**Folding eight-arm frame for a 10 litre crop-spraying drone**

**Who needs it**
- Drone builders who add their own rotors, batteries and nozzles, and sell to farms and spraying contractors.
- They want it wired and plumbed, ready for that power set. Volume: 200 a year.

**What it carries**
- 10 litres of liquid, 10 kg payload; 29 kg at take-off.
- Eight rotor pods of 0.5 kg: 36 N each in hover, 72 N at peak, 23 inch propellers. They clamp on round ends of 30 mm outside diameter, with the rotor axis 25 mm beyond the end, and plug in there by XT60I, with a signal pin.
- Two six-cell packs in series (44.4 V), each 190 x 80 x 70 mm and 2.6 kg.
- Spray supply of 5 l/min at 3.5 bar, ending in a 10 mm hose port.

**Size and mass, without pods**
- Open: at most 1,700 mm square and 600 mm high.
- Folded: at most 950 mm square, for a pickup bed.
- Arms at least 400 mm above the ground, clear of stubble.
- Frame at most 11 kg, with tank, pump and control electronics.

**Use**
- One person folds and opens it without tools. An arm must not come unlocked in flight.
- Folded arms stay put while the drone is carried at a tilt of up to 20 degrees.
- Landing jolts of 3 g at take-off mass, sometimes on one side first.
- Rain, dust, spray chemicals and rinsing with a hose. The electronics stay dry, and the height sensor inside still reads outside air pressure.

**Cost and making**
- Works cost up to 1,400 US dollars.
- Made by a metal and plastics job shop, and assembled by hand.
- It doesn't cut or lay up fibre composites, and its moulds for large hollow parts can't hold loose metal pieces.

## Design

**What the rotors ask of the frame**

The rotor axis stands 25 mm beyond the arm's end. At 72 N, a hinge 433 mm inboard of that axis sees 72 x 0.433 = 31 N m. A 23 inch propeller is 584 mm across, so neighbouring axes need rather more than that between them. A 3 g landing at 29 kg is 853 N, shared by the legs or taken by one side.

**Four roots, eight arms**

Eight straight arms from the centre are the obvious layout. With 30 mm between propellers, their axes lie on a circle of 802 mm radius. To fold within 950 mm, the hinges can't lie much beyond 450 mm. There they stand 344 mm apart, while each arm is 352 mm from hinge to rotor, so a folded pod lands on the next hinge. The centre would also need eight root joints.

I use four fixed root tubes on the diagonals. Each ends in a fork, centred 422 mm out, with two arms, 40 degrees either side of the root. The closest rotor axes are then 621 mm apart, which leaves 37 mm between propellers.

Arms folded downward would hang 433 mm to the rotor axis from a plane 482 mm up, with the pods almost in the mud. So they fold level. One arm of each pair along a side stops at 93 degrees and the other at 115, and they lie side by side.

**Tank below, packs between**

A tank on top fails on height: arms at 400 mm, 50 mm of cover and a 174 mm tank make 624 mm. I hang the tank between the legs and lay the packs on it, under the electronics. Its deck is 192 mm wide for 160 mm of packs, with 88 mm of height up to the cable glands for packs of 70 mm.

The tank's ledges rest on four tabs, so its weight presses on them and the screws only hold it down. Filled to the neck it holds an estimated 10.6 litres, so it can't be overfilled far beyond the payload.

**Tubes, clamps and plates**

Both rotors of a fork at peak put 144 N at 620 mm from the outer root clamp: 89 N m. The root tube, 30 mm with a 2.5 mm wall, has a section modulus of 1,372 mm³, so it sees 65 MPa. The arm tube, with a 2 mm wall, sees 24 MPa at its socket. Roll-wrapped carbon carries several times that. Aluminium tubes of the same size would add about 0.95 kg. The carbon comes cut and drilled, as the shop can't work it.

Two clamps 54 mm apart hold each root, and the outer one takes 1,800 N, or 900 N for each M4 screw. One rotor at peak beside a stopped one twists the root by 72 x 0.31 = 22 N m; two rivets lock the fork to the tube against it, and a screw through the inner clamp's cap locks the tube to the frame.

The clamps stand between two plates. Carbon sheet would save about half a kilogram, but it means buying in cut plates. At this cost limit I take 3 mm aluminium, laser-cut in the shop.

**A hinge that can't open in flight**

Two flanges butt as the open stop, and a short spigot takes the shear. A steel hook snaps over a hardened 4 mm pin. Its face is a 6 degree wedge; tan 6° is 0.105, below the 0.15 friction of steel on steel, so it locks itself. A knurled M4 screw in the hook's tail then draws the flanges together and bars the hook until it is turned back.

I count on 1,400 N at the hook with that screw finger-tight. Over the flange's 20.5 mm radius it resists 29 N m, against 16 N m in hover and 31 N m at peak. The pivot, and the tongue between its lugs, must carry the rest.

A 0.2 kg arm with its pod, tilted by 20 degrees, pulls round with about 0.9 N m. Disc springs on the pivot press the bush flanges with 1,150 N. At friction radii of 3.6 and 4.4 mm that gives 1.4 N m greasy (0.15) and 3 N m dry (0.33). If the carrying test bears this out, the frame needs no stowing clips.

**Legs that land hard**

Each leg takes 213 N in a level 3 g landing. The skid lies 137 mm outboard of the leg socket's mouth, which makes 29 N m there. A 20 x 1.5 mm tube in 6061-T6 (Z = 375 mm³) sees 78 MPa, or 156 MPa on one side only. At the plates the moment is 36 N m. A T-section brace over each leg turns it into about 620 N in two plates 58 mm apart, or twice that on one side only, so that the lower plate doesn't bend alone.

**Power, leads and liquid**

Each pod draws 28.5 A at peak, behind a 40 A fuse and a 60 A plug. Together they draw 228 A, within the battery plugs' 300 A for a minute. There is no common fuse, so a short in one pod stops one rotor and not the controller; pulling the battery plugs isolates the drone. The motor leads run inside the tubes and cross the hinges through 20 mm ways with rounded mouths. Each lies coiled in its arm, and a shock cord pulls back what the fold draws out.

The pump is bought, rated at 80 W and for 5 l/min at 4.5 bar. One rated for just 3.5 bar could fall 0.73 bar short at the hose port. At 5 l/min the liquid runs at 2.2 m/s through 7 mm bores, where one velocity head is 0.023 bar. I allow ten of these, or 0.23 bar, for strainer, elbow and hoses, and the meter is bought to take at most 0.5 bar. That leaves 3.77 bar.

Delivering 5 l/min at 4.5 bar takes 38 W. The pump's motor gives 0.2 N m at 3,000 rpm, or 63 W, so the head must be 60% efficient.

Foam in the seam, rubber collars on the roots and sealed floor sockets shut the shell. A membrane vent in the floor lets the height sensor breathe.

**Making 200 a year**

Forks, sockets and clamps are milled from 6061, which needs no dies. Cover and tray are vacuum-formed in 2 mm ASA, with walls leaning 4 degrees to leave the tool. The tank is rotationally moulded in HDPE, as a blow mould wouldn't pay at 200. Since its mould holds no inserts, brass ones are screwed into blind pockets afterwards. Necks and caps are turned from bar. Only the skid tees and tip holders, 800 and 1,600 a year, get small injection moulds.

**Assembly and service**

Tank, pump and hoses go together first, then each side's landing gear is screwed to the tank. The lower plate, with electronics and tray, sits on the leg sockets. Roots, caps and upper plate follow, then the arms, and the cover last. Four screws free the cover. To free an arm, open its latch and take out its pivot screw; its lead is unplugged at the board, freed from the rubber bung in the root tube and drawn out.

**Check against the brief**

- Open size: met, 1,512 mm square against 1,700 and about 532 mm high against 600.
- Folded size: met, 814 mm over the tubes and about 853 mm over latches and backed-out screws, against 950.
- Arm height: met, 460 mm under the lowest hinge screw, against 400.
- Mass: my budget was 8.8 kg and the parts come to an estimated 9.6 kg; inside 11 kg, to be weighed. The 29 kg at take-off isn't shown: with liquid, pods and packs it comes to 28.8 kg, which leaves 0.2 kg for baffles, nozzles and radar. If they weigh more, the frame must be lightened.
- Ten litres: to be tested by filling, with the baffles in, as they take some of the 0.6 litres to spare.
- Pods, plugs and packs: fit met. A pod body at arm height must stay within 38 mm of the rotor axis, or it touches the neighbouring folded tube.
- Peak thrust: met for tubes in bending. The clamp caps, 5 mm thick over the tube, have yet to be worked out in bending under 1,800 N, and so has what pivot and tongue carry where the hook's 29 N m falls short of 31 N m. The root joints' hold against twist, the forks and the latched hinges are to be tested, as a hinge's grip depends on a finger-tight screw.
- Folding without tools: met. No unlocking in flight: wedge and screw both bar it, to be tested under vibration.
- Carrying at 20 degrees: to be tested, as it rests on friction; by calculation 1.4 N m greasy against 0.9 N m.
- 3 g landing: legs met in bending, with 156 MPa against a yield of 240 MPa; skids and rails still to be calculated; leg sockets with their screws, braces, plates, rail clamps, tank tabs, nylon tees and tank ledges to be tested.
- Spray supply: not shown, as the 3.77 bar at the hose port against 3.5 rests on a guessed loss; the loss in hoses and meter is still to be measured at 5 l/min. Above 1 bar in all, it needs wider hoses or a stronger pump.
- Hose, dust and chemicals: to be tested. The hinges themselves aren't sealed.
- Pressure reading: to be tested.
- Works cost: not costed; parts and labour must be added up against the 1,400 dollars before release. Aluminium plates, turned necks and caps, and formed shells serve it.

The tank has no baffles, so a half-full load will slosh, and 5 kg of surging liquid can bring the drone down on someone. Safe flight with a part-full tank is therefore missed. Before release it needs baffles, tried out in test flights away from people. I still have to work out their shape, how they get in through the 64 mm filler neck or are moulded with the tank, and what holds them, as the mould takes no inserts. The model still lacks these baffles.

design.py (build123d, millimetres) builds the pieces and their assembly, and ends with product, the parts list, where each made piece names the folder of its shop programs. Its other words: bodies: what moves as one, the first standing still; joins: how the copies of a body hold; joints: a tree, each at 0 in the pose drawn; stops: copies that meet at the end of a range; springs: their two ends; cables: drawn only; order: each copy with the way it comes from, and how far; show: about six seconds of the product at work; carries: the load of its use; yearly: how many are made in a year; spec: the ratings, loads, sizes and flows of such a product; drives: what moves each axis; tools: tool points with their payload. Part 1 of 3:

FILE: design.py
"""Folding eight-arm frame of a 10 litre crop-spraying drone, wired and plumbed for its power set."""
import functools
import math

from build123d import *


# Skeleton
ARM_Z = 482  # the arms' plane over the floor
FORK_REACH = 422  # centre to fork
ROOT_ANGLES = (-45, -135, 135, 45)  # two red forks, two black ones
BRANCH = 40  # each arm from its root's line
ARM_REACH = 458  # fork to tip
FOLD, STOWED = 115, 93  # where the inner and the outer arm of a folded pair stop

# Carbon tubes; the tips take 30 mm motor pods, whose 23 inch rotors stand 25 mm or more beyond the tube's end
TUBE_D = 30
ARM_WALL, ARM_LENGTH = 2, 400
ROOT_WALL, ROOT_LENGTH = 2.5, 300
SOCKET_D, SOCKET_BORE, BOND_BORE = 34, 30.1, 30.2  # outside, clamped, bonded
BUNG_AT, BUNG_D, BUNG_L, BUNG_SLIT = 130, 26.5, 8, 1  # soft rubber that shuts each root tube round its leads
HOLDER_AT, HOLDER_D, HOLDER_L, HOLDER_WALL, HOLDER_DRAFT, HOLDER_PLAY = 432, 25.8, 16, 1.6, 0.6, 0.1  # it carries the pod's socket at the tube's mouth
LEAD_IN = 0.5

# Fork, along each branch from its centre
HUB = 26  # where the branches blend into each other
FLANGE_BACK, FACE = 39, 50
FLANGE_R, NECK_FILLET = 20.5, 3
ROOT_MOUTH, ROOT_SEAT = 58, 22
ROOT_WAY, ROOT_WAY_END, BRANCH_WAY, WAY_ROUND = 25, 9, 20, 2  # cable ways, rounded where the lead bends over them
HUB_POCKET, HUB_POCKET_HALF, HUB_POCKET_DEPTH, HUB_POCKET_R = (-4, 15), 14, 2, 3  # base and apex of the triangle on the hub
SPIGOT_D, SPIGOT_L, SPIGOT_PLAY = 26, 2, 0.2
PINCH_OUT, PINCH_T, PINCH_Y, PINCH_X, SLIT = 24, 11, 20, (-52, -39), 1.5
HINGE_V, KNUCKLE_R, LUG_SPAN = 27, 6, 28
PIVOT_D, PIVOT_L = 6, 30  # ISO 7379 shoulder screw
TONGUE_T, KNUCKLE_GAP, HEEL = 16, 0.3, 8
BUSH_D, BUSH_L, BUSH_FLANGE_D, BUSH_FLANGE_T, BUSH_PRESS, BUSH_EDGE = 8, 7, 11.5, 0.8, 0.04, 0.3  # two in each tongue
BRAKE_L, BRAKE_PLAY = 6, 0.03  # a sleeve in the upper lug, through which disc springs press the bushes' flanges with 1150 N: 3 N m of drag
LUG_SEAT = TONGUE_T / 2 + BUSH_FLANGE_T
LUG_GAP = 2 * LUG_SEAT + KNUCKLE_GAP
RELIEF, RELIEF_V = 0.3, (4, 8)  # the flanges stay apart near the pivot, and butt only far from it
FORK_RIVET_X = (-48, -34)  # from below; they clock the fork and carry the root's twist
SLIT_SAW, SLIT_SAW_X, SLIT_SAW_Y = 40, -33, -33  # the slit ends in the saw's arc
CORNER_R = 3.5

# Arm socket and latch, along the arm from the fork's centre
TUBE_SEAT = ARM_REACH - ARM_LENGTH
SOCKET_END = 93
RIVET_AT = 84
CATCH, LATCH_PIVOT = (45.5, -22), (58, -24)
PIN_D, EAR_T, FORK_EAR, SOCKET_EAR, SOCKET_EAR_END = 4, 18, 26.5, 28.5, 63
PIN_PRESS, PIN_RUN, PIVOT_RUN = 3.97, 4.03, 6.03  # reamed
LATCH_T, LATCH_SLOT, LATCH_LIFT = 8, 8.4, 22
CATCH_FLOOR, CATCH_BACK, RIB_V, RIB_END, RIB_R = 14.5, 38.5, 19, 76, 5.5
TAIL_END, TAIL_BACK = 19.5, 7.5
HOOK_SLOPE, HOOK_THROAT, HOOK_TIP, HOOK_SPARE = 6, 5, 11, 7  # the hook's face is a self-locking wedge; the angles by which it passes the pin, and can follow up wear
LOCK_AT, LOCK_L, LOCK_HEAD, LOCK_BACK = 15, 16, (12, 4), 3420  # an M4 thumb screw in the tail draws the hook in with 1400 N and bars it, until it is turned back so far
SPRING_AT, SPRING_D, SPRING_WIRE, SPRING_COILS, SPRING_FREE = 66.5, 5.5, 0.8, 8, 16.5
SPRING_SEAT_D, SPRING_SEAT, TAIL_SEAT = 6, 2.5, 3.5
HOOK_R = math.dist(CATCH, LATCH_PIVOT)
HOOK_ANGLE = math.degrees(math.atan2(CATCH[1] - LATCH_PIVOT[1], CATCH[0] - LATCH_PIVOT[0]))
RIB_OVER = -RIB_V - LATCH_PIVOT[1]
TAIL_FRONT = RIB_OVER * math.cos(math.radians(LATCH_LIFT)) - (RIB_END - LATCH_PIVOT[0]) * math.sin(math.radians(LATCH_LIFT))  # the tail lands on the rib's end at full lift
SPRING_FITTED = RIB_OVER - TAIL_FRONT + SPRING_SEAT + TAIL_SEAT

# Shell, from the seam
SHELL_WALL, SHELL_DRAFT, SEAM_GAP = 2, 4, 2
SHELL_END, SHELL_SIDE = 178, 155
SHELL_CORNERS = ((63, 174, 8), (75, 183, 14), (89, 183, 18), (SHELL_SIDE, 117, 24))  # x, y, radius
CROWN_R, CHANNEL_H, LOBE_H, COVER_EDGE = 800, 46, 54, 9
STEP_FOOT, STEP_TOP = (65, 6), (76, 12)  # x, radius
ARROW_TIP, ARROW_HALF, ARROW_DROP, ARROW_W, ARROW_H = 30, 34, 52, 12, 0.6
VENT_D, VENT_Y = 4, 2
TRAY_DEPTH, TRAY_EDGE = 47, 8
COLLAR_D, COLLAR_HOLE, COLLAR_LIP, COLLAR_GRIP = 50, 42, 3, 0.5
COLLAR_GROOVE, COLLAR_INNER_D, COLLAR_SQUEEZE = 4, 46, 0.2  # the leaning walls pass both lips as the cover lifts
COLLAR_AT = (SHELL_CORNERS[3][0] + SHELL_CORNERS[3][1]) / math.sqrt(2)
SEAL_W, SEAL_T = 4, 3  # closed-cell EPDM, squeezed by a third
WASHER_T, WASHER_SET = 0.8, 0.68  # under the shell's screws, free and squeezed
GLAND_X, GLAND_PITCH, GLAND_WINDOW = 98, 34, 28
PANEL_X, PANEL_ROOM, AERIAL_AT, AERIAL_WINDOW = -104, 6, (70, 140), 18  # sockets and aerials in the floor
FLOOR_VENT_AT, FLOOR_VENT_WINDOW = (0, 0), 52  # the sealed shell's static port for the controller's barometer, under the lower plate's middle opening

# Centre frame, from the arms' plane
LOWER_TOP, LOWER_T, UPPER_SEAT, UPPER_T = -38, 3, 20, 3
PLATE, HATCH = (146, 167, 259), (88, 112, 140)  # half width, half length, x + y of the corners
CLAMPS_AT, CLAMP_W, CLAMP_T, CLAMP_GAP, CLAMP_SCREW = (118, 172), 50, 14, 1, 19.5
ARCH_W, ARCH_H, SADDLE_TAP = 26, 16, 10
BLOCK_BAR, BLOCK_L, BLOCK_HOLES, BLOCK_TAP, COVER_SCREW_Y = 10, 27, (12, 21), 7, 60
BRACE_L, BRACE_FOOT, BRACE_WEB, BRACE_TAP, BRACE_EDGE = 30, 5, 8, 11, 0.4  # a T-section over each leg ties the plates together
ROOT_START = FORK_REACH - ROOT_SEAT - ROOT_LENGTH

# Electronics
BOARD_HALF, BOARD_T, BOARD_HOLES, BOARD_HOLE_D, STANDOFF_L = 68, 2, 61, 3.2, 25
BOARD_Z = LOWER_TOP + STANDOFF_L
XT60_W, XT60_H, XT60_L, XT60_BOARD_L, XT60_MATE, XT60_GRIP, XT60_SIDE = 15.6, 8.2, 16, 10.5, 7, 0.15, 9.5  # AMASS XT60
XT60_BACK, XT60_PITCH, XT60_HOLE, XT60_SIGNAL = 8.5, 7.2, 2.7, 3.65
PLUS_PAD, MINUS_PAD, BATTERY_HOLE, BATTERY_LEAD_D = (38, -10), (38, 10), 5.5, 8
MOTOR_LEAD_D, MOTOR_LEAD_SIDE = 7, 5.5
SLACK_AT, SLACK_R, SLACK_PITCH, SLACK_TURNS = 130, 9, 66, 4  # each lead lies coiled in its arm, with 84 mm of slack for the 46 that the fold draws
CORD_D, CORD_HOLE, CORD_SIDE = 3, 3.5, 8.3  # a shock cord through the coil pulls the lead back as the arm opens
PORTS = {"pump": ((-53, -13), 10), "radar": ((-58, 14), 12.5), "meter": ((-46, 0), 8), "power": ((14, 53), 7.5)}  # place and length; no two are alike
RIBBON_PORT, RIBBON_L, PORT_H = (-33, 0), 16, 14
CONTROLLER, POWER_MODULE, RECEIVER = (48, 72, 18), (35, 55, 14), (28, 45, 12)
POWER_MODULE_AT, RECEIVER_AT = (22, 118), (-24, 118)
GNSS_X, GNSS_D, GNSS_H = -115, 50, 14
BULLET_D, BULLET_L, RADAR_PLUG = 12, 34, (40, 16, 9)

# Landing gear, along each leg from the skid's axis
SKID_X, SKID_D, SKID_WALL, SKID_LENGTH = 296, 16, 1.5, 520
SLEEVE_D, SLEEVE_L, SLEEVE_PITCH, SLEEVE_GRIP = 34, 106, 200, 2
SKID_Z = SLEEVE_D / 2
LEG_Y, SPLAY, LEG_D, LEG_WALL, LEG_FOOT, LEG_LENGTH = 75, 20, 20, 1.5, 10.5, 425
LEG_TOP, SLIDE_FIT = LEG_FOOT + LEG_LENGTH, 0.2
TEE_D, TEE_L, TEE_SOCKET_D, TEE_H, TEE_RIVET = 21, 32, 25, 42, 28
TEE_FLOOR, TEE_CROWN, CORE_DRAFT = 6.5, 11, 0.6
PAD_X, PAD_W, PAD_H, PAD_SCREWS, PAD_SCREW_Y, PAD_TAP = (114, 140), 24, 8, (119, 135), 8, 10.5
BARREL_D, BARREL_TOP, BARREL_END, LEG_BOLT = 27, 428, 400, 413
PAD_PLAY, PAD_SEAL_W, PAD_SEAL_T = 0.5, 5, 6
RAIL_S, RAIL_OFF, RAIL_D, RAIL_WALL, RAIL_LENGTH = 282, 20, 16, 1.5, 184
CROSS_H, CROSS_R, CROSS_W, CROSS_IN, CROSS_OUT, CROSS_SCREW, CROSS_SCREW_Z = 24, 13, 20, 31, 20.5, 16.5, 5
TAB_Y, TAB_W, TAB_R, TAB_T, TAB_REACH, TAB_HOLE, TAB_LUG, TAB_SCREW = 45, 12, 11.5, 6, 40, 33, 19, 15
TIE_S, TIED_LEAD_D = 330, 5  # pump and meter leads are tied to the left legs

# Tank, from its mould line
TANK_Z, TANK_WALL, TANK_R = 290, 3, 10
TANK_TOP, WING, DECK, TANK_FLOOR = 60, 46, 34, -114
TANK_FACETS = (  # a point of the core, which the skin rounds by TANK_R; the facet's bearing and tilt
    ((0, -190, 0), -90, 2), ((0, -190, 0), -90, -2), ((160, 0, 0), 0, 20), ((160, 0, 0), 0, -3),
    ((131, -190, 0), -35, 8), ((131, -190, 0), -35, -7), ((56, 0, TANK_FLOOR + TANK_R), 0, -52), ((0, -150, TANK_FLOOR + TANK_R), -90, -38),
    ((0, 0, TANK_TOP - TANK_R), 0, 90), ((0, 0, TANK_FLOOR + TANK_R), 0, -90),
    ((160, 60, 0), 30, 10), ((160, 60, 0), 30, -10), ((0, 258, 0), 90, 3), ((0, 50, TANK_FLOOR + TANK_R), 90, -55),  # the far end
)
WING_Y, DECK_HALF, DECK_END, FLARE_Y, FLARE = -105, 96, 120, -135, 33
GROOVES = ((20, 10, -148), (63, 13, -162))  # middle, half width, near end
GROOVE_END, GROOVE_DEPTH = 38, 8
NOTCH_HALF, NOTCH_END, NOTCH_Z = 27, -170, 19
RECESS_X, RECESS_Y = 70, (-120, 94)  # the waist between the legs leaves room for 10 litres and half a litre of air
FILLER_Y, FILLER_D, FILLER_H, FILLER_BORE = 208, 80, 26, 64  # M80 x 4
OUTLET_Y, OUTLET_D, OUTLET_H, OUTLET_BORE = 20, 42, 27, 24  # M42 x 4
NECK_PITCH, NECK_RELIEF, NECK_FLANGE, NECK_FLANGE_T, NECK_PLAY = 4, 6, 6, 3, 0.2  # turned necks, spin-welded into the tank
THREAD_DEPTH, THREAD_CLEAR, THREAD_LEAD_IN = 2.5, 0.2, 1.5
CAP_WALL, CAP_SKIRT, CAP_BAND, CAP_EDGE, CAP_FLUTES, FLUTE_D, FLUTE_DEPTH, TANK_VENT_D = 5, 18, 6, 1, 12, 10, 1.5, 8
FILLER_TOP, FILLER_SEAL_T, FILLER_SEAL_SET = 3, 2.5, 1.6  # closed-cell EPDM, free and tightened by hand
O_RING_BORE, O_RING_CORD, O_GROOVE_W, O_GROOVE_DEPTH = 28, 2.5, 3.2, 1.8  # squeezed by a fifth when the cap stops on the strainer's brim
PORT_D, PORT_PITCH, OUTLET_TOP = 13.16, 1.337, 8  # G1/4
STRAINER_D, STRAINER_H, BRIM_D, BRIM_T = 18, 22, 27, 0.2
INSERT_D, INSERT_PITCH, INSERT_L, INSERT_SLOT = 7, 2.5, 10, (1, 1.2)  # brass, about 2100 N to pull out; self-tapping, as this rotational mould holds no inserts
POCKET_D, POCKET_DEPTH = 5.6, 11.5  # blind, and 0.8 of the thread that cuts into it
BOSS_END, BOSS_FOOT = 3.5, 1.5  # radii of the wall as it grows over a pocket
DECK_INSERTS, DECK_INSERT_Y, NOTCH_INSERT_Y = (-62, 0, 62), 60, -181
CHIN_MARK, CHIN_MARK_D, CHIN_MARK_DEPTH = (22, 30), 9, 0.7  # two dimples, where inserts would lie across the mould's pull
ANCHOR_X, ANCHOR_Y, ANCHOR_PITCH, ANCHOR_L, ANCHOR_W, ANCHOR_T, ANCHOR_SPAN, ANCHOR_H = 124, -32, 52, 64, 12, 1.5, 26, 10
STRAP_W, STRAP_T = 20, 2
PACK_X, PACK_ANCHOR_Y, ROLL_Y, ROLL_D = 45, 150, 106, 24  # each pack is girt lengthwise by a strap from the deck's far end

# Pump and plumbing
PUMP_Z, PUMP_NOSE, PUMP_L, MOTOR_D, MOTOR_L, PUMP_HEAD, PUMP_PORT_Y, PUMP_PORT_X = 138, -165, 123, 46, 48, 50, -90, 38
PUMP_SCREW_X, PUMP_SCREW_Y = 15, (-108, -54)
BRACKET_T, BRACKET_HALF, BRACKET_Y, BRACKET_SCREW_X, BRACKET_SCREW_Y, BRACKET_GAP = 3, 41, (-156, -46), 34, (-143, -56), 5
BRACKET_Z = TANK_Z + TANK_FLOOR - BRACKET_GAP - BRACKET_T
METER_X, METER_L, METER_W, METER_SCREW, METER_DROP = -92, 50, 26, 11, 15
HOSE_D, HOSE_BORE, HOSE_GRIP, ELBOW_REACH, ELBOW_H, LOOP_X = 10, 7, 14, 27, 16, 80

# Metric screws: pitch, clearance hole, cap head and its key, button head and its key, nut flats and heights
PITCH = {3: 0.5, 4: 0.7, 5: 0.8}
CLEAR = {3: 3.4, 4: 4.5}
CAP_HEAD = {3: (5.5, 2.5), 4: (7, 3)}
BUTTON_HEAD = {3: (5.7, 2), 4: (7.6, 2.5)}
LOCKNUT = {3: (5.5, 2.4, 4), 4: (7, 3.2, 5), 5: (8, 4.7, 6.2)}
RIVET_HOLE, LEG_BOLT_HOLE, RAIL_BOLT_HOLE = 3.3, 4.1, 3.2

# Units as sold
BLIND_RIVET_D = 3.2  # body diameter
BLIND_RIVET_GRIP, FORK_RIVET_GRIP = 4.25, 4.75  # stacks that it is drawn set in
BLIND_RIVET_HEAD = 6.7  # head diameter
BLIND_RIVET_RIM = 0.45  # thickness of the head's rim, over the sheet
BLIND_RIVET_CROWN = 1.3  # height of the head over the sheet
BLIND_RIVET_SINK = 0.0  # depth of the 120 degree countersink, 0 for a dome head
BLIND_RIVET_BULB = 4.6  # diameter of the set blind end
BLIND_RIVET_MANDREL = 2  # mandrel diameter
GLAND_D, GLAND_THREAD_PITCH, GLAND_HOLE = 15.2, 1.41, 15.5  # PG9, and its hole in the panel
GLAND_THREAD, GLAND_RING, GLAND_HEX, GLAND_H = 7, 1, 5.5, 23  # from the panel's outer face: thread's end, sealing ring, hexagon, dome
GLAND_FLATS, GLAND_BORE, GLAND_NUT_FLATS, GLAND_NUT_T, GLAND_RING_FREE = 19, 8, 22, 5, 1.2
FLOOR_VENT_D, FLOOR_VENT_PITCH, FLOOR_VENT_HOLE = 32, 1.5, 32.5  # M32 x 1.5 to EN 60423, and its hole in the panel
FLOOR_VENT_THREAD, FLOOR_VENT_HEX, FLOOR_VENT_H = 9, 5, 12  # from the panel's outer face: thread's end, hexagon, cap
FLOOR_VENT_FLATS, FLOOR_VENT_BORE, FLOOR_VENT_NUT = 40, 26, (41, 7)
FLOOR_VENT_CAP_D, FLOOR_VENT_CAP_T, FLOOR_VENT_PORTS, FLOOR_VENT_PORT_D = 38, 2, 6, 4
PANEL_SOCKETS = {  # rear-mounted, A-coded: the plug's thread, the panel's thread and its pitch, length before and behind the seat, the flange, the nut's flats
    "pump": (12, 16, 1.5, 10, 9, (20, 3), 19), "meter": (8, 10, 0.75, 8, 7, (13, 2), 12)}
PANEL_PLUGS = {  # angled: thread's length, the ring, body's diameter, front end to bend, bend to cable
    "pump": (8.5, (20, 14), 19, 26, 29), "meter": (6.5, (10, 11), 12.5, 19, 24)}
PANEL_NUT_T, PANEL_PLAY = 3, 0.25
AERIAL_D, AERIAL_L, AERIAL_FOOT, AERIAL_THREAD, AERIAL_STUD, AERIAL_NUT = 9, 50, (13, 6), 8, 8, (13, 4)  # on an M8 x 1 stud
DISC_D, DISC_BORE, DISC_T, DISC_CONE = 12.5, 6.2, 0.7, 0.1  # DIN 2093 A; the cone is 0.3 high when free
TIE_W, TIE_T, TIE_HEAD = 4.8, 1.3, (5.6, 8, 7.9)
HEXAGON_STANDOFF_M = 3  # thread, major diameter
HEXAGON_STANDOFF_L = STANDOFF_L  # length
HEXAGON_STANDOFF_AF = 5.5  # width across flats
HEXAGON_STANDOFF_DEPTH = 8  # thread depth from each end; half of L where it runs right through
SHOULDER_SCREW_D = PIVOT_D  # shoulder diameter, h8
SHOULDER_SCREW_L = PIVOT_L  # shoulder length, +0.25 / 0
SHOULDER_SCREW_M = 5  # thread, major diameter
SHOULDER_SCREW_B = 9.5  # thread length below the shoulder, neck included
SHOULDER_SCREW_NECK = 3.86  # neck diameter between thread and shoulder
SHOULDER_SCREW_NECKW = 2.4  # neck length, without thread
SHOULDER_SCREW_RELIEF = 2  # grinding relief under the head, where the shoulder doesn't guide
SHOULDER_SCREW_HEAD = 10  # head diameter
SHOULDER_SCREW_K = 4.5  # head height
SHOULDER_SCREW_HEX = 3  # hexagon socket, across flats
SHOULDER_SCREW_SOCKET = 2.4  # socket depth
TUBE_PLUG_HEAD, TUBE_PLUG_DEEP, TUBE_PLUG_SKIN, TUBE_PLUG_RIB = 3, 11, 1.2, 0.9  # head, depth in the tube, sleeve's wall, ribs
TUBE_PLUG_GRIP = 0.4  # ribs over the tube's bore, on the diameter

UP = (Align.CENTER, Align.CENTER, Align.MIN)
DOWN = (Align.CENTER, Align.CENTER, Align.MAX)
SIDES = (1, -1)


def sin(a):
    return math.sin(math.radians(a))


def cos(a):
    return math.cos(math.radians(a))


def tan(a):
    return math.tan(math.radians(a))


def polar(r, a):
    return r * cos(a), r * sin(a)


def near(vertices, *points):
    """The sketch's corners that lie nearest to the points."""
    return [vertices.sort_by_distance((*p, 0))[0] for p in points]


def creases(part):
    """The edges at which two faces meet at an angle."""
    sides = {}
    for face in part.faces():
        for edge in face.edges():
            sides.setdefault(edge, []).append(face)
    return [e for e, f in sides.items() if len(f) == 2 and f[0].normal_at(e @ 0.5).get_angle(f[1].normal_at(e @ 0.5)) > 5]


def octagon(half_x, half_y, corner, radius):
    quarter = [(half_x, corner - half_x), (corner - half_y, half_y)]
    half = quarter + [(-x, y) for x, y in quarter[::-1]]
    with BuildSketch() as outline:
        Polygon(*half, *[(-x, -y) for x, y in half], align=None)
        fillet(outline.vertices(), radius)
    return outline.sketch


def turned(*profile):
    """A solid of revolution about z, from radii and heights."""
    with BuildPart() as body:
        with BuildSketch(Plane.XZ):
            Polygon(*profile, align=None)
        revolve(axis=Axis.Z)
    return body.part


def tapped(d, depth):
    """A blind tapped hole down from z = 0, with the core hole below its thread."""
    core, end = (d - PITCH[d]) / 2, depth + 3 * PITCH[d]
    return turned((0, 0), (0, -end - core / tan(59)), (core, -end), (core, -depth), (d / 2, -depth), (d / 2, 0))


def socket_bore(d, depth):
    """A flat-bottomed seat down from z = 0, with its lead-in."""
    return turned((0, 0), (0, -depth), (d / 2, -depth), (d / 2, -LEAD_IN), (d / 2 + LEAD_IN, 0))


def rounded_mouth(d, radius):
    """What a round-over takes from the edge of a bore that runs down from z = 0."""
    with BuildPart() as mouth:
        with BuildSketch(Plane.XZ):
            Rectangle(d / 2 + radius, radius, align=(Align.MIN, Align.MAX))
            with Locations((d / 2 + radius, -radius)):
                Circle(radius, mode=Mode.SUBTRACT)
        revolve(axis=Axis.Z)
    return mouth.part


def countersunk(d, size=BUSH_EDGE):
    """The lead-in of a hole that runs down from z = 0."""
    return turned((0, 0), (0, -size), (d / 2, -size), (d / 2 + size, 0))


def drilled(d, depth):
    return turned((0, 0), (0, -depth - d / 2 / tan(70)), (d / 2, -depth), (d / 2, 0))


def tube(d, wall, length, holes=()):
    """A tube up from z = 0; holes: diameter, height, bearing, and whether both walls are drilled."""
    with BuildPart() as body:
        with BuildSketch():
            Circle(d / 2)
            Circle(d / 2 - wall, mode=Mode.SUBTRACT)
        extrude(amount=length)
        for hole, z, bearing, through in holes:
            with BuildSketch(Plane((0, 0, z), z_dir=(*polar(1, bearing), 0))):
                Circle(hole / 2)
            extrude(amount=d, both=through, mode=Mode.SUBTRACT)
    return body.part


# ---------------------------------------------------------------- arms

FOLDS = dict(zip(SIDES, (FOLD, STOWED)))
BRANCHES = {side: Rot(0, 0, side * BRANCH) * Rot(90 - 90 * side, 0, 0) for side in SIDES}


def flange_outline(hinge_t, hinge_v, ear_v):
    """A hinge flange seen along the arm: a disc with the hinge's ear on one side and the latch's on the other."""
    with BuildSketch() as outline:
        Circle(FLANGE_R)
        Rectangle(hinge_v, hinge_t, align=(Align.MIN, Align.CENTER))
        Rectangle(ear_v, EAR_T, align=(Align.MAX, Align.CENTER))
        fillet([v for v in outline.vertices() if abs(math.hypot(v.X, v.Y) - FLANGE_R) < 0.01 and abs(v.Y) > 1], CORNER_R)
    return outline.sketch


def fork_flange_plan():
    """A fork's flange seen from above, with its knuckle."""
    with BuildSketch() as plan:
        Polygon((FLANGE_BACK, -FORK_EAR + 2), (FLANGE_BACK + 2, -FORK_EAR), (FACE, -FORK_EAR), (FACE, RELIEF_V[0]), (FACE - RELIEF, RELIEF_V[1]), (FACE - RELIEF, HINGE_V),
                Vector(FACE, HINGE_V) + polar(KNUCKLE_R, 120), (FLANGE_BACK, HINGE_V + 0.5), align=None)
        with Locations((FACE, HINGE_V)):
            Circle(KNUCKLE_R)
    return plan.sketch


def catch_slot():
    """The slot in a fork's ear, seen along the arm, in which the latch's hook swings."""
    with BuildSketch() as slot:
        with Locations((-CATCH_FLOOR, 0)):
            RectangleRounded(20, LATCH_SLOT, 3, align=(Align.MAX, Align.CENTER))
    return slot.sketch


def lug_slot(side):
    """The floor between a branch's lugs, on which the arm's heel lands at the end of its fold."""
    return Pos(FACE, HINGE_V) * Rot(0, 0, FOLDS[side] - FOLD) * Pos(0, -KNUCKLE_R - KNUCKLE_GAP)


def fork_branch(side):
    """One branch of a fork along x: neck, flange, hinge lugs and the ear that holds the catch pin; that of side -1 lies upside down."""
    neck = SOCKET_D / 2
    with BuildPart() as branch:
        with BuildSketch(Plane.YZ.offset(FLANGE_BACK)):
            add(flange_outline(LUG_SPAN, HINGE_V + 2 * KNUCKLE_R, FORK_EAR + 1))
        extrude(amount=FACE + 2 * KNUCKLE_R - FLANGE_BACK)
        extrude(fork_flange_plan(), amount=FLANGE_R + 1, both=True, mode=Mode.INTERSECT)
        with BuildSketch():
            with BuildLine():
                Polyline((FLANGE_BACK, neck + NECK_FILLET), (FLANGE_BACK, 0), (HUB, 0), (HUB, neck), (FLANGE_BACK - NECK_FILLET, neck))
                RadiusArc((FLANGE_BACK - NECK_FILLET, neck), (FLANGE_BACK, neck + NECK_FILLET), -NECK_FILLET)
            make_face()
        revolve(axis=Axis.X)
        with Locations(lug_slot(side) * Pos(0, 0, side * KNUCKLE_GAP / 2)):
            Box(28, 20, LUG_GAP, align=(Align.CENTER, Align.MIN, Align.CENTER), mode=Mode.SUBTRACT)
        extrude(Plane.YZ.offset(CATCH_BACK) * catch_slot(), amount=FACE, mode=Mode.SUBTRACT)
        with Locations((FACE, HINGE_V)):
            Hole(PIVOT_RUN / 2)
        with Locations(CATCH):
            Hole(PIN_PRESS / 2)
        add(Plane((FACE, HINGE_V, side * LUG_SPAN / 2), z_dir=(0, 0, side)) * socket_bore(BUSH_D, LUG_SPAN / 2), mode=Mode.SUBTRACT)
        add(Plane((*CATCH, side * EAR_T / 2), z_dir=(0, 0, side)) * countersunk(PIN_PRESS), mode=Mode.SUBTRACT)
        add(Plane.YZ.offset(FACE) * socket_bore(SPIGOT_D, SPIGOT_L + SPIGOT_PLAY), mode=Mode.SUBTRACT)
    return branch.part


def fork_valleys():
    """Between each two branches: the bearing of the first, the angle to the next, and the blend's centre and radius."""
    out = []
    for first, between in ((-BRANCH, 2 * BRANCH), (BRANCH, 180 - BRANCH), (180, 180 - BRANCH)):
        out.append((first, between, polar(HUB / cos(between / 2), first + between / 2), HUB * tan(between / 2)))
    return out


def pinch_plan():
    """The lugs beside the fork's slit, which run out into the hub."""
    return [(-ROOT_MOUTH, -TUBE_D / 2), (-ROOT_MOUTH, -PINCH_OUT), (PINCH_X[1] + 5, -PINCH_OUT), (PINCH_X[1] + 14, -19), (PINCH_X[1] + 27, -17), (PINCH_X[1] + 27, -TUBE_D / 2)]


def hub_pocket():
    base, apex = HUB_POCKET
    with BuildSketch() as pocket:
        Polygon((base, HUB_POCKET_HALF), (base, -HUB_POCKET_HALF), (apex, 0), align=None)
        fillet(pocket.vertices(), HUB_POCKET_R)
    return pocket.sketch


@functools.cache
def make_fork():
    with BuildPart() as fork:
        with BuildSketch():
            with BuildLine():
                for first, between, _, radius in fork_valleys():
                    RadiusArc(polar(HUB, first), polar(HUB, first + between), radius)
            make_face()
        extrude(amount=SOCKET_D / 2, both=True)
        for first, between, centre, _ in fork_valleys():
            with BuildSketch(Plane((*polar(HUB, first), 0), x_dir=(*polar(1, first + 90), 0), z_dir=(*polar(1, first), 0))):
                Circle(SOCKET_D / 2)
                Rectangle(SOCKET_D, 2 * SOCKET_D, align=(Align.MIN, Align.CENTER), mode=Mode.INTERSECT)
            revolve(axis=Axis((*centre, 0), (0, 0, -1)), revolution_arc=180 - between)
        with BuildSketch(Plane.YZ.offset(-ROOT_MOUTH)):
            Circle(SOCKET_D / 2)
        extrude(amount=ROOT_MOUTH - HUB)
        with BuildSketch():
            Polygon(*pinch_plan(), align=None)
        extrude(amount=PINCH_T / 2, both=True)
        add([place * fork_branch(side) for side, place in BRANCHES.items()])
        extrude(Pos(0, 0, SOCKET_D / 2) * hub_pocket(), amount=-HUB_POCKET_DEPTH, mode=Mode.SUBTRACT)
        mouth = Plane((-ROOT_MOUTH, 0, 0), z_dir=(-1, 0, 0))
        add(mouth * socket_bore(SOCKET_BORE, ROOT_MOUTH - ROOT_SEAT), mode=Mode.SUBTRACT)
        add(mouth * drilled(ROOT_WAY, ROOT_MOUTH + ROOT_WAY_END), mode=Mode.SUBTRACT)
        for place in BRANCHES.values():
            add(place * (Plane.YZ.offset(FACE) * drilled(BRANCH_WAY, FACE)), mode=Mode.SUBTRACT)
            add(place * (Plane.YZ.offset(FACE - SPIGOT_L - SPIGOT_PLAY) * rounded_mouth(BRANCH_WAY, WAY_ROUND)), mode=Mode.SUBTRACT)
        with BuildSketch():
            with Locations((-ROOT_MOUTH - SLIT_SAW / 2, SLIT_SAW_Y)):
                Rectangle(SLIT_SAW / 2 + ROOT_MOUTH + SLIT_SAW_X, SLIT_SAW, align=(Align.MIN, Align.CENTER))
            with Locations((SLIT_SAW_X, SLIT_SAW_Y)):
                Circle(SLIT_SAW / 2)
        extrude(amount=SLIT / 2, both=True, mode=Mode.SUBTRACT)
        with Locations(*[(x, -PINCH_Y) for x in PINCH_X]):
            Hole(3 / 2)
            Cylinder(CLEAR[3] / 2, PINCH_T, align=UP, mode=Mode.SUBTRACT)
        with Locations(*[(x, 0) for x in FORK_RIVET_X]):
            Cylinder(RIVET_HOLE / 2, SOCKET_D, align=DOWN, mode=Mode.SUBTRACT)
    return fork.part


def tongue_plan():
    """The socket's tongue about the pivot; its heel lands between the fork's lugs at full fold."""
    root = Vector(polar(KNUCKLE_R + KNUCKLE_GAP, 270 - FOLD))
    heel = root + polar(HEEL, 180 - FOLD)
    with BuildSketch() as plan:
        Polygon((0, -2 * KNUCKLE_R), (TUBE_SEAT - FACE, -2 * KNUCKLE_R), (TUBE_SEAT - FACE, 1), (3, heel.Y), heel, root, (0, 0), align=None)
        Circle(KNUCKLE_R)
    return plan.sketch


def rib_outline(height=RIB_V):
    """The barrel with the rib that seats the latch's spring."""
    with BuildSketch() as outline:
        Circle(SOCKET_D / 2)
        Rectangle(height, EAR_T, align=(Align.MAX, Align.CENTER))
        fillet([v for v in outline.vertices() if abs(math.hypot(v.X, v.Y) - SOCKET_D / 2) < 0.01 and abs(v.Y) > 1], RIB_R)
    return outline.sketch


@functools.cache
def make_arm_socket():
    with BuildPart() as socket:
        with BuildSketch(Plane.YZ.offset(FACE)):
            add(flange_outline(TONGUE_T, HINGE_V - 4, SOCKET_EAR))
        extrude(amount=TUBE_SEAT - FACE)
        extrude(Pos(FACE, HINGE_V) * tongue_plan(), amount=TONGUE_T / 2, both=True)
        with BuildSketch(Plane.YZ.offset(TUBE_SEAT)):
            Circle(SOCKET_D / 2)
        extrude(amount=SOCKET_END - TUBE_SEAT)
        with BuildSketch(Plane.YZ.offset(TUBE_SEAT)):
            add(rib_outline())
        extrude(amount=RIB_END - TUBE_SEAT)
        with Locations((TUBE_SEAT, -RIB_V, 0)):
            Box(SOCKET_EAR_END - TUBE_SEAT, SOCKET_EAR - RIB_V, EAR_T, align=(Align.MIN, Align.MAX, Align.CENTER))
        spigot = (SPIGOT_D - SPIGOT_PLAY) / 2
        add(Plane.YZ.offset(FACE) * turned((0, 0), (0, -SPIGOT_L), (spigot - LEAD_IN, -SPIGOT_L), (spigot, LEAD_IN - SPIGOT_L), (spigot, 0)))
        with Locations((TUBE_SEAT, -RIB_V, 0)):
            Box(SOCKET_END, 20, LATCH_SLOT, align=(Align.CENTER, Align.MAX, Align.CENTER), mode=Mode.SUBTRACT)
        add(Plane.YZ.offset(SOCKET_END) * socket_bore(BOND_BORE, SOCKET_END - TUBE_SEAT), mode=Mode.SUBTRACT)
        with Locations(Plane.YZ):
            Cylinder(BRANCH_WAY / 2, SOCKET_END, align=UP, mode=Mode.SUBTRACT)
        add(Plane((FACE - SPIGOT_L, 0, 0), z_dir=(-1, 0, 0)) * rounded_mouth(BRANCH_WAY, WAY_ROUND), mode=Mode.SUBTRACT)
        for at, d, thickness in (((FACE, HINGE_V), BUSH_D, TONGUE_T), (LATCH_PIVOT, PIN_PRESS, EAR_T)):
            with Locations(at):
                Hole(d / 2)
            add([Plane((*at, side * thickness / 2), z_dir=(0, 0, side)) * countersunk(d) for side in SIDES], mode=Mode.SUBTRACT)
        with Locations(Plane((SPRING_AT, -RIB_V, 0), z_dir=(0, -1, 0))):
            Cylinder(SPRING_SEAT_D / 2, SPRING_SEAT, align=DOWN, mode=Mode.SUBTRACT)
        with Locations(Plane((RIVET_AT, 0, 0), z_dir=(0, -1, 0))):  # away from the side that the lead rubs
            Cylinder(RIVET_HOLE / 2, SOCKET_D, align=UP, mode=Mode.SUBTRACT)
    return socket.part


def make_pivot_bush():
    """Its flange stands on z = 0."""
    r, bore, rim, edge = (BUSH_D + BUSH_PRESS) / 2, PIVOT_RUN / 2, BUSH_FLANGE_D / 2, BUSH_EDGE
    return turned((bore, -BUSH_L), (r - edge, -BUSH_L), (r, edge - BUSH_L), (r, 0), (rim, 0), (rim, BUSH_FLANGE_T - edge), (rim - edge, BUSH_FLANGE_T),
                  (bore + edge, BUSH_FLANGE_T), (bore, BUSH_FLANGE_T - edge))


def make_brake_sleeve():
    return ring(BUSH_D - BRAKE_PLAY, PIVOT_RUN, BRAKE_L)


def latch_plan():
    """Hook, ramp, heel and thumb tail about the latch's pivot; the hook's face is an arc off that centre, so that it wedges."""
    hook = lambda more, turn: polar(HOOK_R + more, HOOK_ANGLE + turn)
    heel = lambda x: tuple(Vector(x, RIB_OVER).rotate(Axis.Z, HOOK_SPARE))[:2]
    centre, middle = polar(HOOK_R * tan(HOOK_SLOPE), HOOK_ANGLE - 90), HOOK_R / cos(HOOK_SLOPE) + (PIN_D - HOOK_THROAT) / 2
    nose, shank, boss = hook(6.8, 18), (-14.5, -TAIL_BACK), [(4.2, TAIL_FRONT), (4.2, 4)]
    with BuildSketch() as plan:
        Polygon(hook(2.8, -HOOK_TIP), nose, shank, (TAIL_END, -TAIL_BACK), (TAIL_END, TAIL_FRONT), *boss, heel(-4), heel(-7.5), hook(0, -HOOK_TIP - 1), align=None)
        fillet(near(plan.vertices(), shank, *boss), 2)
        fillet(near(plan.vertices(), (TAIL_END, -TAIL_BACK), nose), 1.5)
        with BuildLine(mode=Mode.PRIVATE) as slot:
            CenterArc(centre, middle, HOOK_ANGLE + HOOK_SLOPE - 30, 30 + HOOK_SPARE)
        SlotArc(slot.edge(), HOOK_THROAT, mode=Mode.SUBTRACT)
    return plan.sketch


@functools.cache
def make_latch():
    with BuildPart() as latch:
        extrude(latch_plan(), amount=LATCH_T / 2, both=True)
        Hole(PIN_RUN / 2)
        with Locations(Plane((SPRING_AT - LATCH_PIVOT[0], TAIL_FRONT - TAIL_SEAT, 0), z_dir=(0, 1, 0))):
            Cylinder(SPRING_SEAT_D / 2, 2 * TAIL_SEAT, align=UP, mode=Mode.SUBTRACT)
        with Locations(Plane((LOCK_AT, 0, 0), z_dir=(0, -1, 0))):
            Hole(4 / 2)
    return latch.part


def make_latch_spring():
    return tube(SPRING_D, SPRING_WIRE, SPRING_FITTED)


def make_arm_tube():
    return tube(TUBE_D, ARM_WALL, ARM_LENGTH, [(RIVET_HOLE, RIVET_AT - TUBE_SEAT, 180, False)])


def holder_form():
    """The tip holder's outside, up from its closed end."""
    return turned((0, 0), (HOLDER_D / 2 - 0.6, 0), (HOLDER_D / 2 - HOLDER_L * tan(HOLDER_DRAFT), 0.6), (HOLDER_D / 2, HOLDER_L), (0, HOLDER_L))


def make_tip_holder():
    """A keyed pocket for the socket, hollows on all sides of it, and the ways for lead and shock cord."""
    width, height = XT60_W + 2 * HOLDER_PLAY, XT60_H + 2 * HOLDER_PLAY
    with BuildPart() as holder:
        add(holder_form())
        with BuildSketch(Plane.XY.offset(HOLDER_WALL)) as plan:
            Circle(HOLDER_D / 2 - HOLDER_WALL - 0.2)
            Rectangle(HOLDER_D, height + 2 * HOLDER_WALL + 0.4, mode=Mode.SUBTRACT)
            fillet(plan.vertices(), 1)
            add(keyed(width, height))
            with GridLocations((width + HOLDER_D) / 2 - 0.2, 0, 2, 1):
                SlotOverall(height - 2, HOLDER_WALL, rotation=90)
        extrude(amount=HOLDER_L, mode=Mode.SUBTRACT)
        draft([f for f in holder.faces() if abs(f.normal_at().Z) < 0.001], Plane.XY.offset(HOLDER_WALL), HOLDER_DRAFT)
        with BuildSketch():
            SlotOverall(XT60_PITCH + 6, MOTOR_LEAD_D + 0.5)
            with Locations(*[(0, s * CORD_SIDE) for s in SIDES]):
                Circle(CORD_HOLE / 2)
        extrude(amount=HOLDER_WALL, mode=Mode.SUBTRACT)
    return holder.part


def make_root_tube():
    return tube(TUBE_D, ROOT_WALL, ROOT_LENGTH, [(4.2, CLAMPS_AT[0] - ROOT_START, 90, False), *[(RIVET_HOLE, FORK_REACH + x - ROOT_START, 270, False) for x in FORK_RIVET_X]])


def make_root_bung():
    with BuildPart() as bung:
        with BuildSketch():
            Circle(BUNG_D / 2)
            with PolarLocations(MOTOR_LEAD_SIDE, 2):
                Circle(MOTOR_LEAD_D / 2, mode=Mode.SUBTRACT)
                Rectangle(BUNG_D / 2, BUNG_SLIT, align=(Align.MIN, Align.CENTER), mode=Mode.SUBTRACT)
        extrude(amount=BUNG_L)
    return bung.part


# ---------------------------------------------------------------- shell


def shell_rim(inset=0):
    side = [(x, y) for x, y, _ in SHELL_CORNERS]
    side += [(x, -y) for x, y in side[::-1]]
    other = [(-x, -y) for x, y in side]
    with BuildSketch() as rim:
        with BuildLine():
            Polyline(*side)
            ThreePointArc(side[-1], (0, -SHELL_END), other[0])
            Polyline(*other)
            ThreePointArc(other[-1], (0, SHELL_END), side[0])
        make_face()
        for x, _, radius in SHELL_CORNERS:
            fillet([v for v in rim.vertices() if abs(abs(v.X) - x) < 0.001], radius)
        if inset:
            offset(amount=-inset)
    return rim.sketch


def shell_walls(inset, height):
    with BuildPart() as walls:
        extrude(shell_rim(inset), amount=height, dir=(0, 0, 1))
        draft([f for f in walls.faces() if abs(f.normal_at().Z) < 0.01], Plane.XY, SHELL_DRAFT)
    return walls.part


def roof(inset):
    """The cover's crown: a channel between two higher lobes, curved both ways."""
    point = lambda x, top: (x, top - inset - CROWN_R + math.sqrt(CROWN_R**2 - x * x))
    foot, top, edge = STEP_FOOT[0] + inset / 3, STEP_TOP[0] + inset / 3, SHELL_SIDE + 15
    axis = Axis((0, 0, CHANNEL_H - CROWN_R), (1, 0, 0))
    with BuildSketch(Plane.XZ) as section:
        with BuildLine():
            ThreePointArc(point(-foot, CHANNEL_H), point(0, CHANNEL_H), point(foot, CHANNEL_H))
            for side in SIDES:
                Line(point(side * foot, CHANNEL_H), point(side * top, LOBE_H))
                ThreePointArc(*[point(side * x, LOBE_H) for x in (top, (top + edge) / 2, edge)])
            Polyline(point(edge, LOBE_H), (edge, -LOBE_H), (-edge, -LOBE_H), point(-edge, LOBE_H))
        make_face()
        for x, radius in ((foot, STEP_FOOT[1] + inset), (top, STEP_TOP[1] - inset)):
            fillet([v for v in section.vertices() if abs(abs(v.X) - x) < 0.001], radius)
    with BuildPart() as crown:
        revolve(section.sketch.rotate(axis, -20), axis, 40)
    return crown.part


@functools.cache
def cover_form(inset):
    with BuildPart() as arrow:
        with BuildSketch() as outline:
            Polygon((0, ARROW_TIP), (-ARROW_HALF, ARROW_TIP - ARROW_DROP), (-ARROW_HALF, ARROW_TIP - ARROW_DROP - ARROW_W), (0, ARROW_TIP - ARROW_W),
                    (ARROW_HALF, ARROW_TIP - ARROW_DROP - ARROW_W), (ARROW_HALF, ARROW_TIP - ARROW_DROP), align=None)
            fillet(outline.vertices(), 2)
            if inset:
                offset(amount=-inset / 2)
        extrude(amount=LOBE_H)
        add(roof(inset - ARROW_H), mode=Mode.INTERSECT)
    with BuildPart() as form:
        add(shell_walls(inset, LOBE_H + 6))
        add(roof(inset), mode=Mode.INTERSECT)
        fillet([e for e in creases(form.part) if e.center().Z > 1], COVER_EDGE - inset)
        add(arrow.part)
    return form.part


@functools.cache
def tray_form(inset):
    with BuildPart() as form:
        add(shell_walls(inset, TRAY_DEPTH - inset))
        fillet(form.edges().group_by(Axis.Z)[-1], TRAY_EDGE - inset)
    return form.part


def wall_point(half, z):
    """How far out a wall's inner face lies at z from the seam."""
    return half - SHELL_WALL - abs(z) * tan(SHELL_DRAFT)


TRAY_SCREW_Z, COVER_SCREW_Z = LOWER_TOP + BLOCK_BAR / 2, UPPER_SEAT - BLOCK_BAR / 2
TRAY_BLOCKS = [Rot(0, 0, a) * Pos(wall_point(SHELL_END - 0.03 if a % 180 else SHELL_SIDE, TRAY_SCREW_Z), 0, TRAY_SCREW_Z) for a in (0, 90, 180, 270)]
COVER_BLOCKS = [Rot(0, 0, a) * Pos(wall_point(SHELL_SIDE, COVER_SCREW_Z), s * COVER_SCREW_Y, COVER_SCREW_Z) * Rot(180, 0, 0) for a in (0, 180) for s in SIDES]
BLOCK_FACE = Rot(0, 90 + SHELL_DRAFT, 0)
GLANDS = {"plus": (GLAND_X, -GLAND_PITCH / 2), "minus": (GLAND_X, GLAND_PITCH / 2), "radar": (-GLAND_X, -GLAND_PITCH)}
PANEL_SPOTS = {"pump": (PANEL_X, 0), "meter": (PANEL_X, GLAND_PITCH)}
AERIALS = [(s * AERIAL_AT[0], AERIAL_AT[1]) for s in SIDES]
FLOOR_HOLES = [  # place, the hole in the tray, and the window over it in the lower plate
    *[(at, GLAND_HOLE, GLAND_WINDOW) for at in GLANDS.values()], *[(at, AERIAL_THREAD + PANEL_PLAY, AERIAL_WINDOW) for at in AERIALS],
    (FLOOR_VENT_AT, FLOOR_VENT_HOLE, FLOOR_VENT_WINDOW),
    *[(at, PANEL_SOCKETS[name][1] + PANEL_PLAY, PANEL_SOCKETS[name][1] + PANEL_ROOM) for name, at in PANEL_SPOTS.items()]]
PADS = [(x * sum(PAD_X) / 2, y * LEG_Y) for x in SIDES for y in SIDES]
PAD_L = PAD_X[1] - PAD_X[0]


def collar_holes():
    return [Rot(0, 0, a) * Pos(COLLAR_AT, 0, 0) * Rot(0, 90, 0) for a in ROOT_ANGLES]


@functools.cache
def make_cover():
    with BuildPart() as cover:
        add(cover_form(0))
        add(cover_form(SHELL_WALL), mode=Mode.SUBTRACT)
        split(bisect_by=Plane.XY.offset(SEAM_GAP / 2), keep=Keep.TOP)
        with Locations(*collar_holes()):
            Cylinder(COLLAR_HOLE / 2, 20, mode=Mode.SUBTRACT)
        with Locations(*[block * BLOCK_FACE for block in COVER_BLOCKS]):
            Cylinder(CLEAR[3] / 2, 10, mode=Mode.SUBTRACT)
        with Locations((0, VENT_Y, CHANNEL_H)):
            Cylinder(VENT_D / 2, 10, mode=Mode.SUBTRACT)
    return cover.part


def pad_window():
    with BuildSketch() as window:
        RectangleRounded(PAD_L + 2 * PAD_PLAY, PAD_W + 2 * PAD_PLAY, 1.5)
    return window.sketch


@functools.cache
def make_tray():
    with BuildPart() as tray:
        add(Rot(180, 0, 0) * tray_form(0))
        add(Rot(180, 0, 0) * tray_form(SHELL_WALL), mode=Mode.SUBTRACT)
        split(bisect_by=Plane.XY.offset(-SEAM_GAP / 2), keep=Keep.BOTTOM)
        with Locations(*collar_holes()):
            Cylinder(COLLAR_HOLE / 2, 20, mode=Mode.SUBTRACT)
        with Locations(*[block * BLOCK_FACE for block in TRAY_BLOCKS]):
            Cylinder(CLEAR[3] / 2, 10, mode=Mode.SUBTRACT)
        with BuildSketch(Plane.XY.offset(-TRAY_DEPTH)):
            with Locations(*PADS):
                add(pad_window())
            for at, d, _ in FLOOR_HOLES:
                with Locations(at):
                    Circle(d / 2)
        extrude(amount=2 * SHELL_WALL, both=True, mode=Mode.SUBTRACT)
    return tray.part


def seam_seal(bearing):
    """The length of the seam's seal that runs from one collar's groove to the next."""
    with BuildSketch() as ring:
        add(shell_rim())
        add(shell_rim(SEAL_W), mode=Mode.SUBTRACT)
        for a in ROOT_ANGLES[:2]:
            Rectangle(4 * COLLAR_AT, COLLAR_HOLE, rotation=a, mode=Mode.SUBTRACT)
    with BuildPart() as seal:
        extrude(ring.faces().sort_by_distance((*polar(COLLAR_AT, bearing), 0))[0], amount=SEAL_T, dir=(0, 0, 1))
    return seal.part


def make_end_seal():
    return seam_seal(90)


def make_side_seal():
    return seam_seal(0)


def make_collar():
    """A rubber ring that grips the root tube, with a groove for cover and tray; z = 0 is the groove's middle."""
    bore, neck, groove, inner = TUBE_D / 2 - COLLAR_GRIP, COLLAR_HOLE / 2 + COLLAR_SQUEEZE, COLLAR_GROOVE / 2, COLLAR_INNER_D / 2
    with BuildPart() as collar:
        with BuildSketch(Plane.XZ) as section:
            Polygon((bore, -groove - COLLAR_LIP), (inner, -groove - COLLAR_LIP), (inner, -groove), (neck, -groove), (neck, groove),
                    (COLLAR_D / 2, groove), (COLLAR_D / 2, groove + COLLAR_LIP), (bore, groove + COLLAR_LIP + 1.5), align=None)
            fillet(near(section.vertices(), (COLLAR_D / 2, groove + COLLAR_LIP), (inner, -groove - COLLAR_LIP)), 2)
        revolve(axis=Axis.Z)
    return collar.part


def make_pad_seal():
    with BuildPart() as seal:
        with BuildSketch():
            RectangleRounded(PAD_L + 2 * PAD_SEAL_W, PAD_W + 2 * PAD_SEAL_W, PAD_SEAL_W)
            Rectangle(PAD_L, PAD_W, mode=Mode.SUBTRACT)
        extrude(amount=PAD_SEAL_T / 2, both=True)
    return seal.part

# ---------------------------------------------------------------- centre frame

CLAMPS = [Rot(0, 0, a) * Pos(r, 0, 0) * Plane.YZ.location for a in ROOT_ANGLES for r in CLAMPS_AT]
CLAMP_SPOTS = [(clamp * Pos(s * CLAMP_SCREW, 0, 0)).position for clamp in CLAMPS for s in SIDES]
LOCK_SPOTS = [Vector(polar(CLAMPS_AT[0], a)) for a in ROOT_ANGLES]
PAD_SPOTS = [Vector(x * u, y * LEG_Y + s * PAD_SCREW_Y) for x in SIDES for y in SIDES for u in PAD_SCREWS for s in SIDES]
BOARD_SPOTS = [Vector(polar(BOARD_HOLES, a)) for a in (0, 90, 180, 270)]
BRACE_SPOTS = [Vector(x * u, y * LEG_Y) for x in SIDES for y in SIDES for u in PAD_SCREWS]


def block_spots(blocks):
    return [Vector(p.X, p.Y) for p in [(block * Pos(-x, 0, 0)).position for block in blocks for x in BLOCK_HOLES]]


def make_lower_plate():
    with BuildPart() as plate:
        with BuildSketch():
            add(octagon(*PLATE, 10))
            add(octagon(48, 48, 68, 8), mode=Mode.SUBTRACT)
            with Locations((0, -128)):
                SlotOverall(84, 28, mode=Mode.SUBTRACT)
            for at, _, d in FLOOR_HOLES:
                with Locations(at):
                    Circle(d / 2, mode=Mode.SUBTRACT)
            with Locations(*CLAMP_SPOTS, *PAD_SPOTS):
                Circle(CLEAR[4] / 2, mode=Mode.SUBTRACT)
            with Locations(*BOARD_SPOTS, *block_spots(TRAY_BLOCKS)):
                Circle(CLEAR[3] / 2, mode=Mode.SUBTRACT)
        extrude(amount=LOWER_T)
    return plate.part


def make_upper_plate():
    with BuildPart() as plate:
        with BuildSketch():
            add(octagon(*PLATE, 10))
            add(octagon(*HATCH, 15), mode=Mode.SUBTRACT)
            with Locations(*CLAMP_SPOTS, *LOCK_SPOTS, *BRACE_SPOTS, *PAD_SPOTS):  # a key reaches the leg sockets' screws through the last
                Circle(CLEAR[4] / 2, mode=Mode.SUBTRACT)
            with Locations(*block_spots(COVER_BLOCKS)):
                Circle(CLEAR[3] / 2, mode=Mode.SUBTRACT)
        extrude(amount=UPPER_T)
    return plate.part


def clamp_plan(height, arch=False):
    """Half a root clamp: it stands on y = -height, and the tube lies at the origin."""
    with BuildSketch() as plan:
        with Locations((0, -CLAMP_GAP / 2)):
            Rectangle(CLAMP_W, height - CLAMP_GAP / 2, align=(Align.CENTER, Align.MAX))
        chamfer(plan.vertices(), 1)
        Circle(TUBE_D / 2, mode=Mode.SUBTRACT)
        chamfer([v for v in plan.vertices() if abs(v.Y + CLAMP_GAP / 2) < 0.001 and abs(v.X) < TUBE_D / 2], LEAD_IN)
        if arch:
            with Locations((0, -height)):
                RectangleRounded(ARCH_W, 2 * ARCH_H, 8, mode=Mode.SUBTRACT)
    return plan.sketch


def make_saddle():
    with BuildPart() as saddle:
        extrude(clamp_plan(-LOWER_TOP, arch=True), amount=CLAMP_T / 2, both=True)
        for side in SIDES:
            add(Plane((side * CLAMP_SCREW, -CLAMP_GAP / 2, 0), z_dir=(0, 1, 0)) * tapped(4, SADDLE_TAP), mode=Mode.SUBTRACT)
            add(Plane((side * CLAMP_SCREW, LOWER_TOP, 0), z_dir=(0, -1, 0)) * tapped(4, SADDLE_TAP), mode=Mode.SUBTRACT)
    return saddle.part


def make_clamp_cap():
    with BuildPart() as cap:
        extrude(clamp_plan(UPPER_SEAT), amount=CLAMP_T / 2, both=True)
        with Locations(Plane.XZ):
            Hole(4 / 2)
            with Locations(*[(s * CLAMP_SCREW, 0) for s in SIDES]):
                Hole(CLEAR[4] / 2)
    return cap.part


def make_shell_block():
    with BuildPart() as block:
        with BuildSketch(Plane.XZ):
            lean = BLOCK_BAR / 2 * tan(SHELL_DRAFT)
            Polygon((-BLOCK_L, -BLOCK_BAR / 2), (-lean, -BLOCK_BAR / 2), (lean, BLOCK_BAR / 2), (-BLOCK_L, BLOCK_BAR / 2), align=None)
        extrude(amount=BLOCK_BAR / 2, both=True)
        with Locations(*[(-x, 0) for x in BLOCK_HOLES]):
            Hole(3 / 2)
        add(BLOCK_FACE * tapped(3, BLOCK_TAP), mode=Mode.SUBTRACT)
    return block.part


BRACE_H, BRACE_HOLES = UPPER_SEAT - LOWER_TOP, [x - sum(PAD_X) / 2 for x in PAD_SCREWS]


def brace_section():
    half = [(PAD_W / 2, 0), (PAD_W / 2, BRACE_FOOT), (BRACE_WEB / 2, BRACE_FOOT), (BRACE_WEB / 2, BRACE_H)]
    with BuildSketch() as section:
        Polygon(*half, *[(-y, z) for y, z in half[::-1]], align=None)
        fillet(section.vertices(), BRACE_EDGE)
    return section.sketch


def make_leg_brace():
    with BuildPart() as brace:
        extrude(Plane.YZ * brace_section(), amount=BRACE_L / 2, both=True)
        with Locations(*[(x, s * PAD_SCREW_Y) for x in BRACE_HOLES for s in SIDES]):
            Hole(CLEAR[4] / 2)
        add([Pos(x, 0, BRACE_H) * tapped(4, BRACE_TAP) for x in BRACE_HOLES], mode=Mode.SUBTRACT)
    return brace.part


def make_distribution_board():
    with BuildPart() as board:
        with BuildSketch():
            add(octagon(BOARD_HALF, BOARD_HALF, BOARD_HALF * math.sqrt(2), 3))
            with Locations(*BOARD_SPOTS):
                Circle(BOARD_HOLE_D / 2, mode=Mode.SUBTRACT)
            with Locations(PLUS_PAD, MINUS_PAD):
                Circle(BATTERY_HOLE / 2, mode=Mode.SUBTRACT)
            with PolarLocations(BOARD_HALF - XT60_BACK, 4, ROOT_ANGLES[0]), GridLocations(0, 2 * XT60_SIDE, 1, 2):
                with GridLocations(0, XT60_PITCH, 1, 2):
                    Circle(XT60_HOLE / 2, mode=Mode.SUBTRACT)
                with Locations((XT60_SIGNAL, 0)):
                    SlotOverall(2, 1, rotation=90, mode=Mode.SUBTRACT)
        extrude(amount=BOARD_T)
    return board.part


# ---------------------------------------------------------------- landing gear

LEG_FRAME = Pos(SKID_X, 0, SKID_Z) * Rot(0, -SPLAY, 0)
RAIL_AT = (LEG_FRAME * Pos(-RAIL_OFF, 0, RAIL_S)).position
PAD_Z = ARM_Z + LOWER_TOP - LOWER_T
LEG_HEAD = LEG_FRAME * Pos(0, 0, LEG_TOP)


def on_head(x, z):
    """A point of the frame in the leg socket's own axes."""
    p = (LEG_HEAD.inverse() * Pos(x, 0, z)).position
    return p.X, p.Z


def leg_socket_side(barrel=False):
    """The socket's head from the side; with the barrel, its whole outline."""
    under, r = BARREL_TOP - LEG_TOP, BARREL_D / 2
    knee = on_head(PAD_X[1], PAD_Z - PAD_H)
    below = [(r, BARREL_END - LEG_TOP), (-r, BARREL_END - LEG_TOP), (-r, under)] if barrel else [(r, under)]
    with BuildSketch() as side:
        Polygon(on_head(PAD_X[0], PAD_Z), on_head(PAD_X[1], PAD_Z), knee, (r, knee[1] - (r - knee[0]) * tan(SPLAY)), *below, (-24, under), on_head(PAD_X[0], PAD_Z - 18), align=None)
        fillet(near(side.vertices(), knee, *below[2:]), CORNER_R)
    return side.sketch


def make_leg_socket():
    with BuildPart() as socket:
        extrude(Plane.XZ * leg_socket_side(), amount=PAD_W / 2, both=True)
        with BuildSketch(Plane.XY.offset(BARREL_END - LEG_TOP)):
            Circle(BARREL_D / 2)
            Rectangle(2 * BARREL_D, PAD_W, mode=Mode.INTERSECT)
        extrude(amount=BARREL_TOP - BARREL_END)
        add(Plane((0, 0, BARREL_END - LEG_TOP), z_dir=(0, 0, -1)) * socket_bore(LEG_D + SLIDE_FIT, LEG_TOP - BARREL_END), mode=Mode.SUBTRACT)
        with Locations(Plane((0, 0, LEG_BOLT - LEG_TOP), z_dir=(0, 1, 0))):
            Hole(LEG_BOLT_HOLE / 2)
        for x in PAD_SCREWS:
            for side in SIDES:
                add(LEG_HEAD.inverse() * Pos(x, side * PAD_SCREW_Y, PAD_Z) * tapped(4, PAD_TAP), mode=Mode.SUBTRACT)
    return socket.part


LEG_HOLES = [(LEG_BOLT_HOLE, LEG_BOLT - LEG_FOOT, 90, True), (RIVET_HOLE, TEE_RIVET - LEG_FOOT, 180, False)]
RAIL_HOLES = [(RAIL_BOLT_HOLE, RAIL_LENGTH / 2 + s * LEG_Y, 90, True) for s in SIDES]
SKID_HOLES = [(RIVET_HOLE, SKID_LENGTH / 2 + s * LEG_Y, 90, False) for s in SIDES]


def make_leg():
    return tube(LEG_D, LEG_WALL, LEG_LENGTH, LEG_HOLES)


def make_rail():
    return tube(RAIL_D, RAIL_WALL, RAIL_LENGTH, RAIL_HOLES)


def make_skid():
    return tube(SKID_D, SKID_WALL, SKID_LENGTH, SKID_HOLES)


def make_sleeve():
    return tube(SLEEVE_D, (SLEEVE_D - SKID_D + SLEEVE_GRIP) / 2, SLEEVE_L)


def tee_body():
    with BuildPart() as body:
        Cylinder(TEE_D / 2, TEE_L, rotation=(90, 0, 0))
        add(turned((0, 0), (TEE_D / 2 - 0.2, 0), (TEE_SOCKET_D / 2, LEG_FOOT - 1), (TEE_SOCKET_D / 2, TEE_H - 1), (TEE_SOCKET_D / 2 - 0.8, TEE_H), (0, TEE_H)))
    return body.part


def tee_cores():
    """The drafted bores for the leg and for each half of the skid."""
    def core(d, start, end):
        r = (d + SLIDE_FIT) / 2
        mouth = r + (end - start) * tan(CORE_DRAFT)
        return turned((0, start), (r, start), (mouth, end), (mouth, end + 1), (0, end + 1))
    with BuildPart() as leg:  # cored out on both sides of the crown that the leg stands on
        Cylinder(TEE_CROWN, TEE_L, rotation=(90, 0, 0))
        split(bisect_by=Plane.XY.offset(LEG_FOOT), keep=Keep.BOTTOM)
        crown = leg.part
        add(core(LEG_D, TEE_FLOOR, TEE_H), mode=Mode.REPLACE)
        add(crown, mode=Mode.SUBTRACT)
    return [leg.part, *[Rot(-90 * side, 0, 0) * core(SKID_D, 0, TEE_L / 2) for side in SIDES]]


def make_skid_tee():
    with BuildPart() as tee:
        add(tee_body())
        for core in tee_cores():
            add(core, mode=Mode.SUBTRACT)
        with Locations(Plane((0, 0, 0), z_dir=(0, 0, -1)), Plane((0, 0, TEE_RIVET), z_dir=(-1, 0, 0))):
            Cylinder(RIVET_HOLE / 2, TEE_SOCKET_D, align=UP, mode=Mode.SUBTRACT)
    return tee.part
